**Kick-off: ball screw nut for 20 x 5 axes**

Builders of small machine tools and handling axes keep screws in stock and fit the nuts themselves. They need a flanged ball screw nut that arrives without its screw, ready to go on. We plan for 5,000 a year.

**What it must fit**
- Screw: ISO 3408, 20 mm outside, 17.2 mm root, 5 mm right-hand lead, one start. It is grooved for 3.5 mm balls on a 20.7 mm circle. Its end is a plain 15 mm journal, up to 50 mm long.
- Housing: bore 36 H7, with room for the DIN 69051 size 20 flange, 58 mm across and 44 mm over two flats. The face is tapped for four M5 bolts on a 47 mm circle, each 30 degrees off the flange's long axis. Everything behind the flange goes in through the bore.
- Greasing: an M6 x 1 nipple to DIN 71412, reached at the flange's rim on its long axis.

**What it must do**
- Carry 3 kN of working thrust, either way, for 200 km of travel.
- Stand 20 kN of static thrust, either way. The slide's guides take all side load.
- Run at 10 m/min.
- Have no more than 0.05 mm of axial play.
- Work from -10 to +70 °C. The screw is covered, but fine chips and dust get under the cover.

**Size and mass**
- No more than 52 mm long in the machine.
- No more than 300 g as delivered.

**Delivery and fitting**
- No ball may be lost in shipping or handling, whichever way up the nut is held.
- A fitter must be able to move the nut onto the screw by hand, without tools, and take it off again later with all its balls.

Processes and suppliers are open.

**Design reasoning**

**What the brief fixes**

The screw fixes the lead, the ball size and the ball circle. The housing fixes the barrel, the flange outline and the bolts. That leaves me the ball return, the number of circuits, the sealing and the way the nut travels without a screw.

I size the steel for 24.5 kN either way, about a fifth over the static target. At 10 m/min the screw turns at 10,000 / 5 = 2,000 rpm.

**Getting the balls back inside a 36 mm barrel**

1. *The balls return through inserts inside the wall.* The raceway's floor lies 12.1 mm from the axis and the barrel ends at 18.
   - An outside return tube with a 3.85 bore and 0.5 walls is 4.85 across. Laid on 1 mm of steel it reaches 17.95, which leaves no room for a clamp.
   - A return hole drilled along the wall must pass under the grinding relief, where the radius is 17.7. It would leave (17.7 - 12.1 - 3.85) / 2 = 0.87 mm a side, which a 0.8 mm hard case, working in from both faces, would turn brittle right through.
   - An insert that lifts each ball over one screw crest needs a pocket only 15.5 mm deep from the axis. That leaves 2.2 mm of steel at the relief.

2. *There are three circuits of one turn each.* I estimate the static rating of nut and screw together at 23.5 kN. Two circuits would give two thirds of that, 15.7 kN, which is too little. A fourth would add 6.67 mm to a 46 mm nut and exceed the 52 mm limit.

3. *The circuits are 480 degrees of raceway apart.* At 360 degrees the inserts would stand in line, 5 mm apart, and their 8.8 mm pockets would overlap. At 480 they stand 120 degrees apart, so the loaded balls also surround the screw.

4. *Each circuit holds 19 balls.* The closed track is about 68 mm long. Nineteen balls take 66.5 mm; twenty would need 70.

**Raceway and ball path**

5. *The raceway is a gothic arch.* Its two arcs have a radius of 1.82, or 0.52 ball diameters, and touch the ball at 45 degrees. One groove therefore takes thrust both ways, with 0.02 mm of nominal play. About 41 of the 57 balls carry load, so 24.5 kN puts 24,500 / (41 x 0.707) = 845 N on each. The 21 mm bore lets the flanks reach 84 degrees round the ball, which by estimate just keeps the contact patch on the flank at that load.

6. *The crossover lifts the ball by 1.55 mm.* Its centre rises to 11.90 from the axis, so it clears the screw's crest by 11.90 - 1.75 - 10 = 0.15 mm. The channel is 0.35 wider than the ball. Its walls reach in to 10.15, below the ball's centre at 10.35, so they pick the ball up instead of wedging it against the screw. Ramps in the steel lead the balls from each pocket into the load.

7. *A 1.5 mm dowel locks each insert.* The balls push the insert outward into its seat, so the dowel need only stop it from falling inward or turning in its round pocket. The outer two take dowels 6 long, and the caps stop one that works loose. The middle one takes a dowel 14 long that ends level with the body's face. A notch 0.8 deep in the front cap leaves room if it is over length.

**Flange and bolts**

8. *The flange is 8.5 mm thick.* At 24.5 kN each bolt carries 6.1 kN, 5.8 mm outside the barrel's root. Counting only 15 mm of flange width per bolt, the bending stress is 6 x 6,125 x 5.8 / (15 x 8.5²) = 197 MPa, under half the 440 MPa or so at which this steel's core yields. Class 12.9 bolts at 8 N m clamp with about 8 / (0.2 x 0.005) = 8 kN each. That is 32 kN in all, more than the thrust that pulls on them.

9. *The grease port sits in the flange's rim on the long axis, between two bolts.* Its duct opens into the raceway one lead away from the front circuit.

**Keeping chips out**

10. *A TPU wiper at each end carries a ridge that runs in the screw's groove with 0.15 mm of gap.* A rubbing lip would seal better, but it would drag and wear. A lug keys each wiper to its cap, which keeps the ridge in phase with the raceway.

11. *The rear cap is 35.4 mm across*, so it follows the barrel through the housing bore. Its screws are sunk and sit on a 30.5 circle. On the front cap's 32 circle, their 3.4 mm recesses would break out at the edge.

**Travelling without a screw**

12. *An aluminium sleeve takes the screw's place.* At 17 mm it is 0.2 under the screw's root. Its 15.1 bore is 60 deep and passes over the journal. The fitter pulls off the rear clip, holds the open end against the thread and turns the nut on. The screw pushes the sleeve out ahead of it, and the same sleeve serves for removal. The rear clip's leg crosses the bore, so the clip must be off whenever the journal is inside. Until the open end meets the thread, and again until the clip is back, the fitter holds the nut against the front clip.

13. *Two wire clips hold the nut on the sleeve.* End plugs in the nut would keep the sleeve in, but both would have to come off before the transfer. Here only the rear clip does.
   - Each clip is a hairpin. Its straight leg passes through the sleeve and its other leg springs round it, so it still comes off by hand. A clip that only sat in a groove would be knocked off along the sleeve by an estimated 38 mJ. With about 0.23 kg of nut, a fall of 100 mm on its end brings 0.23 x 9.81 x 100 = 226 mJ.
   - The leg takes that blow across its 2 mm wire. The sleeve's 0.95 wall yields at the rear holes at about 2 x 2 x 0.95 x 276 = 1,050 N. The cap pushes on the leg 3 mm outside the wall's middle, which bends it at about 2 x (1,500 x 2³ / 6) / 3 = 1,330 N. Of these two the wall gives first, and the fall stretches its holes by 226 / 1,050 = 0.2 mm.

**Making 5,000 a year**

- Body: 16MnCr5, turned from bar, with the raceway cut in offset passes. The pockets are round-bottomed so that a 15 mm keyseat cutter reaches them through the bore. Threads are kept soft while the rest is case-hardened 0.8 deep to 60 HRC. Barrel and flange seat are then ground, which needs the relief in the corner, and a helical lap finishes the raceway.
- Inserts (acetal), caps (PA6-GF30) and wipers (TPU): injection moulded, with 1 degree of draft on most walls along the pull. The caps are cored from behind to even out their walls.
- Sleeve: 6061-T6, turned and drilled, then cross-drilled for the clips and deburred, so that the balls pass over the holes.
- Clips: 2 mm spring steel wire, bent in one plane.
- Bought: 57 balls, eight M1.6 pan screws, three dowels.

**Order of assembly**

1. Wash the body, gauge the raceway and choose the ball size that sets the play.
2. Bring the inserts in through the bore. Hold them home with a mandrel and press in the dowels.
3. Lay the balls in grease, then push the sleeve through.
4. Fit the front wiper, cap and screws, then the rear ones, with thread locker.
5. Push both clips on sideways.

**Check against the brief**

- Screw, housing and nipple interfaces: met by the nominal sizes. The barrel is 35.98 in 36 H7, the flange 58 x 44 with M5 holes on 47, the port M6 x 1, and 3.5 balls run on 20.7.
- Entry through the bore: met; the rear cap is 35.4.
- Length: met, 46 mm over the caps.
- Mass: met, about 250 g of the 300 allowed. The body's 27 cm³ of steel is 212 g of it.
- 20 kN static: to be tested; the estimate is 23.5 kN.
- 200 km at 3 kN: to be tested. With an estimated dynamic rating of 11.2 kN, life is (11.2 / 3)³ = 52 million turns, or 260 km.
- 10 m/min: to be tested.
- Play: 0.02 nominal; to be gauged on each nut.
- Temperature, chips and dust: to be tested.
- Journal: met; the sleeve takes 60 mm of it.
- Balls kept in handling: missed along the journal, where only a hand holds the nut. The rest is to be tested, with drops on the nut's end too. By the sum under point 13, a fall of 100 mm stretches the clip's holes by only 0.2 mm.
- Transfer by hand: to be tested.

**Weak spots that stay open**

- The dynamic rating is modest for a 20 mm screw.
- At 24.5 kN the contact patch ends, by estimate, only 2 degrees short of the flank's edge. Before release it has to be calculated with tolerances, on the screw's groove too. A like groove there ends about 6 degrees sooner, so the patch may run over its edge; the static test must show whether that does harm.
- Steel between a pocket and the next circuit is down to about 0.7 mm at the bore, where it hardens right through. Its strength under the balls isn't worked out yet; if it is too low, the case there must be shallower.
- The wipers leave a gap, so the finest dust can pass. If the dust test shows too much wear, they need a rubbing lip.
- A fall of 1 m on the nut's end brings ten times the blow of 100 mm and would stretch the sleeve's rear holes by about 2 mm. The clip should hold, but the sleeve may then be unfit for use again. Edges raised round the stretched holes may also jam the balls or the journal in the first transfer. Cushioned packing or a stronger sleeve must prevent that; neither is designed yet.
- The sum for a fall leaves out the cap. The clip's leg bears on its 1.5 mm lip, which may crack. That sum is still to be done, and the lip thickened if it fails.
- Along the journal, only the fitter's hand keeps the nut on the sleeve. If it slides off the open end there, balls can drop out. A stop that leaves the bore free must hold it there, and isn't in the model yet.
- Rolling friction is low, so a load drives the nut backwards. An upright axis needs a brake.

design.py (build123d, millimetres) builds the pieces and their assembly, and ends with product, the parts list, where each made piece names the folder of its shop programs. Its other words: bodies: what moves as one, the first standing still; joins: how the copies of a body hold; joints: a tree, each at 0 in the pose drawn; after: joints that move first; holds_by: the pair that keeps a setting, or hand, or load; flexible: thin and springy; stops: copies that meet at the end of a range; order: each copy with the way it comes from, and how far; show: about six seconds of the product at work; stands: false if it is held, hung or bolted down; mounted: what a wall, door or bench holds; comes_out: pulls right out; part_of: the larger machine; yearly: how many are made in a year; spec: the ratings, loads, sizes and flows of such a product.

FILE: design.py
"""Flanged ball screw nut, 20 x 5 right-hand, with three ball circuits, on its transport sleeve."""
from math import asin, atan2, cos, degrees, dist, pi, radians, sin, tan

from build123d import *

# The nut's axis is z, with z = 0 in the middle of the steel body and the flange toward +z.

# Ball track, for an ISO 3408 screw 20 x 5 with a root of 17.2, grooved for 3.5 balls; the ball grade sets the play
SCREW_D, LEAD = 20, 5
BALL_D, BALL_GAP, BALLS = 3.5, 0.04, 19  # balls in one circuit, evenly spaced
PITCH_R, BORE_D = 10.35, 21  # the flanks reach past the contact ellipse at the static rating
ARCH_R, CONTACT, AXIAL_PLAY = 1.82, 45, 0.02  # gothic arch; contact angle under thrust, and play on a screw of like groove
ARCH_IN = (ARCH_R - BALL_D / 2) * cos(radians(CONTACT))
ARCH_SIDE = (ARCH_R - BALL_D / 2) * sin(radians(CONTACT)) - AXIAL_PLAY / 4

# Body: diameters and flats of a DIN 69051 ball nut 20, 36 g6 in the housing
BODY_D, BODY_L, CHAMFER = 35.98, 31, 0.4
FLANGE_D, FLATS, FLANGE_T = 58, 44, 8.5
COLLAR_D, COLLAR_H = 37.5, 0.5
BOLT_CIRCLE, BOLT_ANGLE, BOLT_D, BOLT_SINK = 47, 30, 5.5, 6.1  # this nut takes four M5 bolts; the standard has six M6
RELIEF_D, RELIEF_W, RELIEF_RAMP, RELIEF_R = 35.4, 2.5, 1.1, 0.6  # DIN 509 E, for the grinding wheel
PORT_D, PORT_THREAD, PORT_CORE, PORT_DEPTH = 6, 7, 5, 9  # M6 x 1, closed by the fitter's DIN 71412 nipple
SPOT_D, SPOT_DEPTH, PORT_SINK = 12, 0.3, 6.3  # seat for the nipple
DUCT_D = 2.5  # leads grease from the port to the bore
END = BODY_L / 2
FACE = END - COLLAR_H
SEAT = FACE - FLANGE_T
PORT_Z = SEAT + FLANGE_T / 2

# Return inserts in keyseat pockets
CIRCUIT_STEP = 480  # degrees of raceway from one insert to the next
POCKET_D, POCKET_W, POCKET_OFFSET = 15, 8.8, 8  # leaves the land behind the next circuit's flank
EASE_R, EASE_OFFSET, EASE_ANGLE, ENTRY_ANGLE = 1.6, 5.3, 25, 41  # a ramp leads the balls from each pocket into the load
INSERT_FIT, INSERT_L, INSERT_X = 0.03, 13.6, 9.3  # play a side in the pocket; length and foot, which blunt its horns
HOLLOW_D, HOLLOW_Y, HOLLOW_Z, HOLLOW_FLOOR = 2, 4.6, 2.3, 10.6  # coring from the back
LIP_R = SCREW_D / 2 + 0.15  # the channel's walls reach under the balls' centres, and pick them up
CHANNEL_D, CHANNEL_FLARE = 3.85, 1
CROSS_ANGLE, LIFT = 29, 1.55  # half the crossover's arc, and a ball's rise in it
PIN_D, PIN_GRIP, PIN_X, PIN_Y, PIN_TIP = 1.5, 0.015, 13.6, 2, 1.5  # a dowel from the nearer end locks each insert in
SHORT_PIN, LONG_PIN, PIN_HOLE = 6, 14, 1.55
PIN_ROOM_W, PIN_ROOM_H = 3, 0.8  # notch in the front cap over the long dowel, which ISO 2338 lets be 0.5 longer
PIN_ROOM_ANGLE = 180 + degrees(atan2(PIN_Y, PIN_X))

# Caps and wipers
CAP_H, FRONT_D, FRONT_RIM = 7.5, 35.9, 5.5
REAR_D, REAR_RIM = 35.4, 4  # passes through the housing's bore
BOSS_D, MOUTH_D, CAP_ROUND = 28, 22, 0.4
BAND_D, BAND_H = 36.3, 4.3
WALL, DRAFT, CORE_ARC = 1.5, 1, 62  # the caps are cored from behind
FRONT_CIRCLE, FIX_ANGLE, FIX_COUNT, FIX_D = 32, 77, 4, 1.6
REAR_CIRCLE, REAR_SEAT, REAR_SINK_D = 30.5, 3.5, 3.4  # the rear screws are sunk
FIX_CLEAR, FIX_CORE, FIX_THREAD, FIX_DEPTH = 1.9, 1.25, 3.2, 4.2
FRONT_FIX_L, REAR_FIX_L = 8, 6
WIPER_D, WIPER_FIT, WIPER_GAP = 25, 0.05, 0.15  # foot, play in the cap, gap to the screw
PILOT = 0.8  # the wiper's foot stands in a recess of the body, which centres it and its cap
RIDGE_START, RIDGE_ARC = 280, 335  # under one turn, so that it leaves the mould
LUG_W, LUG_H, LUG_ANGLE = 3, 2, FIX_ANGLE - 45  # keys the wiper to its cap
SLIT_W, SLIT_ANGLE = 0.7, 197  # width at the floor
SLIT_DRAFT = 3  # the blade that forms the slit shuts on the core with these flanks
SLIT_DEPTH = 2  # gives a scraping edge; the ring behind it stays closed
WIPER_NIP = 0.2  # the cap presses the wiper's foot onto the body
RIDGE_Z = (LEAD * RIDGE_START / 360 - END) % LEAD  # in phase with the raceway

# Transport sleeve and clips
SLEEVE_D, SLEEVE_L, SLEEVE_FRONT, SLEEVE_EDGE = 17, 69, 29.5, 0.4
SLEEVE_BORE, SLEEVE_DEPTH, DRILL_POINT = 15.1, 60, 140  # passes over a screw end 15
WIRE_D, BEND_R, LOOP_R, NECK_L, LEG_L = 2, 3, 3.5, 6, 5.4
JAW_END, LEG_BEND = 117, 58
FRONT_CLIP_Z, FRONT_CLIP_ANGLE, REAR_CLIP_Z, REAR_CLIP_ANGLE = 25.5, 13, -32, 10
CROSS_TIP, CROSS_HOLE = 13, 2.1  # each clip's straight leg passes through the sleeve, and reaches over the cap's face
JAW_GRIP = 0.05  # takes up the straight leg's play in its hole
JAW_R = (SLEEVE_D + WIRE_D) / 2 - JAW_GRIP
JAW_START = degrees(asin((2 * LOOP_R + BEND_R) / (JAW_R + BEND_R)))
LOOP_X = (JAW_R + BEND_R) * cos(radians(JAW_START)) + NECK_L


def polar(r, angle, z=0):
    return Vector(r * cos(radians(angle)), r * sin(radians(angle)), z)


BOLTS = [polar(BOLT_CIRCLE / 2, side + a) for side in (0, 180) for a in (-BOLT_ANGLE, BOLT_ANGLE)]
FRONT_FIXINGS, REAR_FIXINGS = [[polar(circle / 2, FIX_ANGLE + 360 * i / FIX_COUNT) for i in range(FIX_COUNT)]
                               for circle in (FRONT_CIRCLE, REAR_CIRCLE)]
CIRCUITS = [Pos(Z=LEAD * i * CIRCUIT_STEP / 360) * Rot(Z=180 + i * CIRCUIT_STEP) for i in (-1, 0, 1)]
INSERTS = [CIRCUITS[0] * Rot(X=180), *CIRCUITS[1:]]  # z points to the end that its pin comes from
EASES = [polar(EASE_OFFSET, side * EASE_ANGLE, side * LEAD * (ENTRY_ANGLE / 360 - 0.5)) for side in (-1, 1)]
PIN = Pos(PIN_X, PIN_Y, PIN_TIP)
FRONT, REAR = Pos(Z=END), Rot(X=180) * Pos(Z=END)
SLEEVE = Pos(Z=SLEEVE_FRONT - SLEEVE_L)
CLIPS = [Pos(Z=FRONT_CLIP_Z) * Rot(Z=FRONT_CLIP_ANGLE), Pos(Z=REAR_CLIP_Z) * Rot(Z=REAR_CLIP_ANGLE)]


def track(angle):
    """A ball's centre in its closed circuit; the insert is at 0 degrees."""
    def ease(t):
        return (1 - cos(pi * min(max(t, 0), 1))) / 2

    angle = (angle + CROSS_ANGLE) % 360 - CROSS_ANGLE
    crossed = (angle + CROSS_ANGLE) / (2 * CROSS_ANGLE)
    rise = LIFT * ease(3 * min(crossed, 1 - crossed))
    return polar(PITCH_R + rise, angle, LEAD * (0.5 + angle / 360 - ease(crossed)))


def ball_centres():
    """The balls of one circuit, each just behind the last."""
    centres, angle = [track(180)], 180
    while len(centres) < BALLS:
        angle += 0.02
        centre = track(angle)
        if dist(centre, centres[-1]) >= BALL_D + BALL_GAP:
            centres.append(centre)
    return sorted(centres, key=lambda centre: -centre.X)  # the crossover is filled first


def helix(arc):
    return Edge.make_helix(LEAD, LEAD * arc / 360, PITCH_R)


def raceway_turn():
    # Case-hardened, then lapped with a helical lap in place of thread grinding
    with BuildPart() as turn:
        with BuildSketch(Plane.XZ):
            with Locations((PITCH_R - ARCH_IN, ARCH_SIDE)):
                Circle(ARCH_R)
            with Locations((PITCH_R - ARCH_IN, -ARCH_SIDE)):
                Circle(ARCH_R, mode=Mode.INTERSECT)
        sweep(path=helix(360), is_frenet=True)
    return turn.part


def return_channel():
    """The S-shaped crossover: a U, open toward the screw, lofted along the track."""
    shoulder = polar(CHANNEL_D / 2, 90 - CHANNEL_FLARE)
    foot = shoulder + polar(LIFT + 1, 180 - CHANNEL_FLARE)
    with BuildPart() as channel:
        for angle in range(-54, 55, 3):
            way = (track(angle + 0.1) - track(angle - 0.1)).normalized()
            with BuildSketch(Plane(track(angle), x_dir=Vector(1, 0, 0) - way * way.X, z_dir=way)):
                with BuildLine():
                    roof = ThreePointArc(shoulder, (CHANNEL_D / 2, 0), (shoulder.X, -shoulder.Y))
                    Polyline(roof @ 1, (foot.X, -foot.Y), foot, roof @ 0)
                make_face()
        loft()
    return channel.part


def make_nut_body():
    with BuildPart() as body:
        with BuildSketch(Plane.XY.offset(SEAT)):
            Circle(FLANGE_D / 2)
            Rectangle(FLANGE_D, FLATS, mode=Mode.INTERSECT)
        extrude(amount=FLANGE_T)
        chamfer(body.edges().filter_by(Plane.XY), CHAMFER)
        with BuildSketch(Plane.XZ) as barrel:
            Polygon((0, -END), (BODY_D / 2, -END), (BODY_D / 2, SEAT - RELIEF_W), (RELIEF_D / 2, SEAT - RELIEF_W + RELIEF_RAMP),
                    (RELIEF_D / 2, SEAT), (COLLAR_D / 2, SEAT), (COLLAR_D / 2, END), (0, END), align=None)
            fillet(barrel.vertices().sort_by_distance((RELIEF_D / 2, SEAT))[0], RELIEF_R)
            for corner in ((BODY_D / 2, -END), (COLLAR_D / 2, END)):
                chamfer(barrel.vertices().sort_by_distance(corner)[0], CHAMFER / 2)
        revolve(axis=Axis.Z)
        with Locations(FRONT, REAR):
            Hole(WIPER_D / 2, PILOT)
            CounterSinkHole(BORE_D / 2, BORE_D / 2 + CHAMFER + PILOT, BODY_L, 90)
        with Locations(*[FRONT * Pos(p) for p in FRONT_FIXINGS], *[REAR * Pos(p) for p in REAR_FIXINGS]):
            Hole(FIX_D / 2, FIX_THREAD)
            Hole(FIX_CORE / 2, FIX_DEPTH)
        with Locations(Pos(Z=FACE), Pos(Z=SEAT) * Rot(X=180)), Locations(*BOLTS):
            CounterSinkHole(BOLT_D / 2, BOLT_SINK / 2, FLANGE_T, 90)
        with Locations(Plane((FLANGE_D / 2 - SPOT_DEPTH, 0, PORT_Z), z_dir=(1, 0, 0))):
            Cylinder(SPOT_D / 2, 2 * SPOT_DEPTH, align=None, mode=Mode.SUBTRACT)
            CounterSinkHole(PORT_D / 2, PORT_SINK / 2, PORT_THREAD, 90)
            Hole(PORT_CORE / 2, PORT_DEPTH)
            Hole(DUCT_D / 2, FLANGE_D / 2)
        with Locations(*[(0, 0, LEAD * i) for i in range(-4, 4)]):
            add(raceway_turn(), mode=Mode.SUBTRACT)
        with Locations(*INSERTS):
            with Locations((POCKET_OFFSET, 0)):
                Cylinder(POCKET_D / 2, POCKET_W, mode=Mode.SUBTRACT)
            with Locations(*EASES):
                Torus(POCKET_D / 2 - EASE_R, EASE_R, mode=Mode.SUBTRACT)
            with Locations(PIN):
                Cylinder(PIN_HOLE / 2, END, align=None, mode=Mode.SUBTRACT)
    return body.part


def make_return_insert():
    with BuildPart() as insert:
        with BuildSketch(Plane.YZ.offset(INSERT_X)):
            Rectangle(INSERT_L, 2 * POCKET_W)
        extrude(amount=POCKET_D, taper=DRAFT)
        with Locations((POCKET_OFFSET, 0)):
            Cylinder(POCKET_D / 2 - INSERT_FIT, POCKET_W - 2 * INSERT_FIT, mode=Mode.INTERSECT)
        Hole(LIP_R)
        add(return_channel(), mode=Mode.SUBTRACT)
        with BuildSketch(Plane.YZ.offset(HOLLOW_FLOOR)), Locations((HOLLOW_Y, HOLLOW_Z), (-HOLLOW_Y, -HOLLOW_Z)):
            Circle(HOLLOW_D / 2)
        extrude(amount=POCKET_D / 2, taper=-DRAFT, mode=Mode.SUBTRACT)
        with Locations(PIN, Rot(X=180) * PIN):  # it fits either way round
            Cylinder((PIN_D - PIN_GRIP) / 2, POCKET_W, align=None, mode=Mode.SUBTRACT)
    return insert.part


def plain_cap(outside, rim, circle):
    with BuildPart() as cap:
        with BuildSketch():
            Circle(outside / 2)
        extrude(amount=rim, taper=DRAFT)
        with BuildSketch(Plane.XY.offset(rim)):
            Circle(BOSS_D / 2)
        extrude(amount=CAP_H - rim, taper=DRAFT)
        fillet(cap.edges().filter_by(GeomType.CIRCLE).filter_by_position(Axis.Z, 1, CAP_H + 1), CAP_ROUND)
        Hole(MOUTH_D / 2)
        with BuildSketch():  # wiper seat
            Circle(WIPER_D / 2)
        extrude(amount=CAP_H - WALL, taper=DRAFT, mode=Mode.SUBTRACT)
        with BuildSketch():  # coring between the screws
            with BuildLine(mode=Mode.PRIVATE):
                arc = CenterArc((0, 0), (outside + WIPER_D) / 4, -CORE_ARC / 2, CORE_ARC)
            with PolarLocations(0, FIX_COUNT):
                SlotArc(arc, (outside - WIPER_D) / 2 - 2 * WALL)
        extrude(amount=rim - WALL, dir=(0, 0, 1), taper=DRAFT, mode=Mode.SUBTRACT)
        fillet(cap.edges(Select.LAST).group_by(Axis.Z)[-1], CAP_ROUND)
        with BuildSketch(), Locations(((WIPER_D + WALL) / 2, 0)):  # notch for the lug
            Rectangle(2 * WALL, LUG_W)
        extrude(amount=LUG_H, taper=DRAFT, mode=Mode.SUBTRACT)
        with PolarLocations(circle / 2, FIX_COUNT, FIX_ANGLE - LUG_ANGLE):
            Hole(FIX_CLEAR / 2)
    return cap.part


def make_front_cap():
    with BuildPart() as cap:
        with BuildSketch():
            Circle(BAND_D / 2)
            Circle((FRONT_D - WALL) / 2, mode=Mode.SUBTRACT)
        extrude(amount=BAND_H, taper=DRAFT)
        add(plain_cap(FRONT_D, FRONT_RIM, FRONT_CIRCLE))
        with BuildSketch(), PolarLocations((WIPER_D + WALL) / 2, 1, PIN_ROOM_ANGLE - LUG_ANGLE):
            Rectangle(2 * WALL, PIN_ROOM_W)
        extrude(amount=PIN_ROOM_H, taper=DRAFT, mode=Mode.SUBTRACT)
    return cap.part


def make_rear_cap():
    with BuildPart() as cap:
        add(plain_cap(REAR_D, REAR_RIM, REAR_CIRCLE))
        with BuildSketch(Plane.XY.offset(REAR_SEAT)), PolarLocations(REAR_CIRCLE / 2, FIX_COUNT, FIX_ANGLE - LUG_ANGLE):
            Circle(REAR_SINK_D / 2)
        extrude(amount=CAP_H, taper=-DRAFT, mode=Mode.SUBTRACT)
    return cap.part


def wiper_slit():
    with BuildPart() as slit:
        with BuildSketch(Plane.XY.offset(CAP_H - SLIT_DEPTH)), PolarLocations(WIPER_D / 2, 1, SLIT_ANGLE):
            Rectangle(WIPER_D / 2, SLIT_W)
        extrude(amount=2 * SLIT_DEPTH, taper=-SLIT_DRAFT)
    return slit.part


def make_wiper():
    with BuildPart() as wiper:
        with BuildSketch():
            Circle(WIPER_D / 2 - WIPER_FIT)
        extrude(amount=CAP_H - WALL + WIPER_NIP, taper=DRAFT)
        with BuildSketch():
            Circle(WIPER_D / 2 - WIPER_FIT)
        extrude(amount=-PILOT)
        chamfer(wiper.edges().sort_by(Axis.Z)[0], CHAMFER)
        with BuildSketch():
            Circle(MOUTH_D / 2 - WIPER_FIT)
        extrude(amount=CAP_H)
        with BuildSketch(), PolarLocations(WIPER_D / 2, 1, LUG_ANGLE):
            Rectangle(2 * WALL, LUG_W - 2 * WIPER_FIT)
        extrude(amount=LUG_H - WIPER_FIT, taper=DRAFT)
        Hole(SCREW_D / 2 + WIPER_GAP)
        with BuildPart(mode=Mode.PRIVATE) as ridge:  # runs in the screw's groove
            with BuildSketch(Plane.XZ):
                with Locations((PITCH_R, 0)):
                    Circle(BALL_D / 2 - WIPER_GAP)
                Rectangle(BORE_D, LEAD, mode=Mode.INTERSECT)
            sweep(path=helix(RIDGE_ARC), is_frenet=True)
        add(Pos(Z=RIDGE_Z) * Rot(Z=RIDGE_START) * ridge.part)
        split(bisect_by=Plane.XY.offset(CAP_H), keep=Keep.BOTTOM)
        add(wiper_slit(), mode=Mode.SUBTRACT)
    return wiper.part


def make_sleeve():
    tip = SLEEVE_DEPTH + SLEEVE_BORE / 2 / tan(radians(DRILL_POINT / 2))
    with BuildPart() as sleeve:
        with BuildSketch(Plane.XZ.rotated((0, 0, 180))) as section:
            Polygon((SLEEVE_BORE / 2, 0), (SLEEVE_D / 2, 0), (SLEEVE_D / 2, SLEEVE_L), (0, SLEEVE_L),
                    (0, tip), (SLEEVE_BORE / 2, SLEEVE_DEPTH), align=None)
            chamfer(section.vertices().group_by(Axis.X)[-1], SLEEVE_EDGE)
        revolve(axis=Axis.Z)
        with Locations(*[SLEEVE.inverse() * clip * Rot(Y=90) for clip in CLIPS]):
            Cylinder(CROSS_HOLE / 2, 2 * SLEEVE_D, mode=Mode.SUBTRACT)
    return sleeve.part


def clip_path():
    """The wire's centre line from tip to tip: a leg through the sleeve, and one round it; the loop points along +x."""
    with BuildLine() as path:
        loop = CenterArc((LOOP_X, LOOP_R), LOOP_R, -90, 180)
        Line((-CROSS_TIP, 0), loop @ 0)
        neck = PolarLine(loop @ 1, NECK_L, 180)
        throat = JernArc(neck @ 1, neck % 1, BEND_R, JAW_START - 90)
        jaw = JernArc(throat @ 1, throat % 1, JAW_R, JAW_END - JAW_START)
        splay = JernArc(jaw @ 1, jaw % 1, BEND_R, -LEG_BEND)
        PolarLine(splay @ 1, LEG_L, direction=splay % 1)
    return path.wire()


def make_clip():
    path = clip_path()
    with BuildPart() as clip:
        with BuildSketch(Plane(path @ 0, z_dir=path % 0)):
            Circle(WIRE_D / 2)
        sweep(path=path)
    return clip.part


def make_ball():
    with BuildPart() as ball:
        Sphere(BALL_D / 2)
    return ball.part


def make_pin(length):
    """ISO 2338 dowel."""
    with BuildPart() as pin:
        Cylinder(PIN_D / 2, length, align=None)
        chamfer(pin.edges().filter_by(GeomType.CIRCLE), PIN_D / 10)
    return pin.part


def make_cap_screw(length):
    """ISO 7045 pan head with a cross recess."""
    head_d, head_h, recess_l, recess_w, recess_depth = 3.2, 1.3, 1.7, 0.5, 0.8
    with BuildPart() as screw:
        with BuildSketch(Plane.XZ) as section:
            Polygon((0, -length), (FIX_D / 2, -length), (FIX_D / 2, 0), (head_d / 2, 0), (head_d / 2, head_h), (0, head_h), align=None)
            fillet(section.vertices().sort_by_distance((head_d / 2, head_h))[0], 0.7)
        revolve(axis=Axis.Z)
        for turn in (0, 90):
            with BuildSketch(Plane.XY.offset(head_h).reverse()):
                Rectangle(recess_l, recess_w, turn)
            extrude(amount=recess_depth, taper=10, mode=Mode.SUBTRACT)
    return screw.part


NUT = Pos(-FACE, 0, FLATS / 2) * Plane.YZ.location
BALL_PLACES = [circuit * Pos(centre) for centre in ball_centres() for circuit in CIRCUITS]

if __name__ == "__main__":
    insert, ball, wiper, clip = make_return_insert(), make_ball(), make_wiper(), make_clip()
    pin, screw, rear_screw = make_pin(SHORT_PIN), make_cap_screw(FRONT_FIX_L), make_cap_screw(REAR_FIX_L)
    assembly = Compound(children=[
        NUT * make_nut_body(),  # Nut body-1
        *[NUT * place * insert for place in INSERTS],  # Return insert
        *[NUT * place * PIN * pin for place in INSERTS[::2]],  # Short pin
        NUT * INSERTS[1] * PIN * make_pin(LONG_PIN),  # Long pin-1
        *[NUT * place * ball for place in BALL_PLACES],  # Ball
        NUT * FRONT * wiper,  # Wiper-1
        NUT * REAR * wiper,  # Wiper-2
        NUT * FRONT * Rot(Z=LUG_ANGLE) * make_front_cap(),  # Front cap-1
        NUT * REAR * Rot(Z=LUG_ANGLE) * make_rear_cap(),  # Rear cap-1
        *[NUT * FRONT * Pos(p.X, p.Y, FRONT_RIM) * screw for p in FRONT_FIXINGS],  # Cap screw
        *[NUT * REAR * Pos(p.X, p.Y, REAR_SEAT) * rear_screw for p in REAR_FIXINGS],  # Rear cap screw
        NUT * SLEEVE * make_sleeve(),  # Transport sleeve-1
        *[NUT * place * clip for place in CLIPS],  # Spring clip
    ])


def through_bore(copy, place):
    """An assembly step: in along the axis, then outward into the wall."""
    x, y, _ = place.position
    return {"put": [copy], "path": [[0, -x, -y], [BODY_L, 0, 0]]}


BACK = END + CAP_H + WIRE_D / 2 - FRONT_CLIP_Z
CLIP_OFF = 24  # pulled by its loop, clear of the sleeve
FRONT_PULL, REAR_PULL = [[0, cos(radians(a)), sin(radians(a))] for a in (FRONT_CLIP_ANGLE, REAR_CLIP_ANGLE)]
PINS = ["Short pin-1", "Long pin-1", "Short pin-2"]
FRONT_SCREWS, REAR_SCREWS = [[f"{name}-{i + 1}" for i in range(FIX_COUNT)] for name in ("Cap screw", "Rear cap screw")]

product = {
    "name": "Flanged ball screw nut 20 x 5 on its transport sleeve",
    "yearly": 5000,
    "pieces": {
        "Nut body": {"folder": "nut_body", "material": "case-hardening steel 16MnCr5", "finish": "steel"},
        "Return insert": {"folder": "return_insert", "material": "acetal (POM)", "finish": "white plastic"},
        "Front cap": {"folder": "front_cap", "material": "PA6-GF30", "finish": "black plastic"},
        "Rear cap": {"folder": "rear_cap", "material": "PA6-GF30", "finish": "black plastic"},
        "Wiper": {"folder": "wiper", "material": "TPU", "finish": "#4f4c2a plastic"},
        "Transport sleeve": {"folder": "sleeve", "material": "aluminium 6061-T6", "finish": "aluminium"},
        "Spring clip": {"folder": "clip", "material": "spring steel", "finish": "blackened steel", "flexible": True},
        "Ball": {"bought": f"BALL {BALL_D}"},
        "Cap screw": {"bought": f"ISO7045 M{FIX_D}x{FRONT_FIX_L}"},
        "Rear cap screw": {"bought": f"ISO7045 M{FIX_D}x{REAR_FIX_L}"},
        "Short pin": {"bought": f"ISO2338 {PIN_D}x{SHORT_PIN}"},
        "Long pin": {"bought": f"ISO2338 {PIN_D}x{LONG_PIN}"},
    },
    "bodies": {"nut": ["Nut body-1"], "sleeve": ["Transport sleeve-1", "Spring clip-1"], "rear clip": ["Spring clip-2"]},
    "joins": [*[[pin, f"Return insert-{i}", "press"] for i, pin in enumerate(PINS, 1)],  # a cap stops a loose pin while it is still in its insert
              *[[screw, "Nut body-1", "glue"] for screw in FRONT_SCREWS + REAR_SCREWS],  # removable thread locker
              ["Spring clip-1", "Transport sleeve-1", "clamp"]],  # it comes off like the rear one
    "joints": [
        # With both clips on, the sleeve still turns and slides until a clip meets a cap; it goes right out only ahead of the screw
        {"name": "sleeve", "type": "turn-slide", "on": "nut", "moves": "sleeve", "at": [0, 0, FLATS / 2], "axis": [1, 0, 0],
         "range": [BACK, SLEEVE_L], "comes_out": True, "after": {"rear clip": CLIP_OFF}},
        {"name": "rear clip", "type": "slide", "on": "sleeve", "moves": "rear clip", "at": [REAR_CLIP_Z - FACE, 0, FLATS / 2],
         "axis": REAR_PULL, "range": [0, CLIP_OFF], "comes_out": True, "holds_by": ["Spring clip-2", "Transport sleeve-1"]},
    ],
    "stops": [{"joint": "sleeve.slide", "at": BACK, "between": ["Spring clip-1", "Front cap-1"]}],
    "order": [
        {"put": ["Nut body-1"]},
        *[through_bore(f"Return insert-{i}", c * Pos(X=POCKET_OFFSET)) for i, c in enumerate(INSERTS, 1)],
        {"put": PINS[:1], "from": [-1, 0, 0], "travel": 10},  # a mandrel holds the inserts home meanwhile
        {"put": PINS[1:], "from": [1, 0, 0], "travel": 20},
        *[through_bore(f"Ball-{i}", place) for i, place in enumerate(BALL_PLACES, 1)],  # grease holds them until the sleeve is in
        {"put": ["Transport sleeve-1"], "from": [-1, 0, 0], "travel": 50},
        {"put": ["Wiper-1"], "from": [1, 0, 0], "travel": 20},
        {"put": ["Front cap-1"], "from": [1, 0, 0], "travel": 20},
        {"put": FRONT_SCREWS, "from": [1, 0, 0], "travel": 20},
        {"put": ["Wiper-2"], "from": [-1, 0, 0], "travel": 30},
        {"put": ["Rear cap-1"], "from": [-1, 0, 0], "travel": 30},
        {"put": REAR_SCREWS, "from": [-1, 0, 0], "travel": 30},
        {"put": ["Spring clip-1"], "from": FRONT_PULL, "travel": CLIP_OFF},  # the outer leg springs over the sleeve
        {"put": ["Spring clip-2"], "from": REAR_PULL, "travel": CLIP_OFF},
    ],
    "show": [{"move": {"rear clip": CLIP_OFF}, "seconds": 0.8},
             {"move": {"sleeve.slide": 3 * LEAD, "sleeve.turn": 3 * 360}, "seconds": 2.4},
             {"move": {"sleeve.slide": 0, "sleeve.turn": 0}, "seconds": 2.4},
             {"move": {"rear clip": 0}, "seconds": 0.8}],
    "stands": False,
    "mounted": ["Nut body-1"],
    "part_of": "ball screw drive of a machine axis",
    "spec": {
        "size": [SLEEVE_L, FLANGE_D, FLATS],
        "grams": 250,
        # The housing takes the standard's bore, but is tapped for this nut's four bolts
        "mates": [["Nut body-1", "ball nut 20", [-FLANGE_T, 0, FLATS / 2], [1, 0, 0]], ["Nut body-1", "M6"],
                  ["Nut body-1", "ball screw 20 x 5"]],
        "flows": [{"of": "grease", "in": [PORT_Z - FACE, FLANGE_D / 2 - 1, FLATS / 2], "out": [PORT_Z - FACE, PITCH_R, FLATS / 2], "bore": 2}],
        "loads": [{"on": "Nut body-1", "newtons": 24500, "way": [way, 0, 0]} for way in (-1, 1)],
    },
}
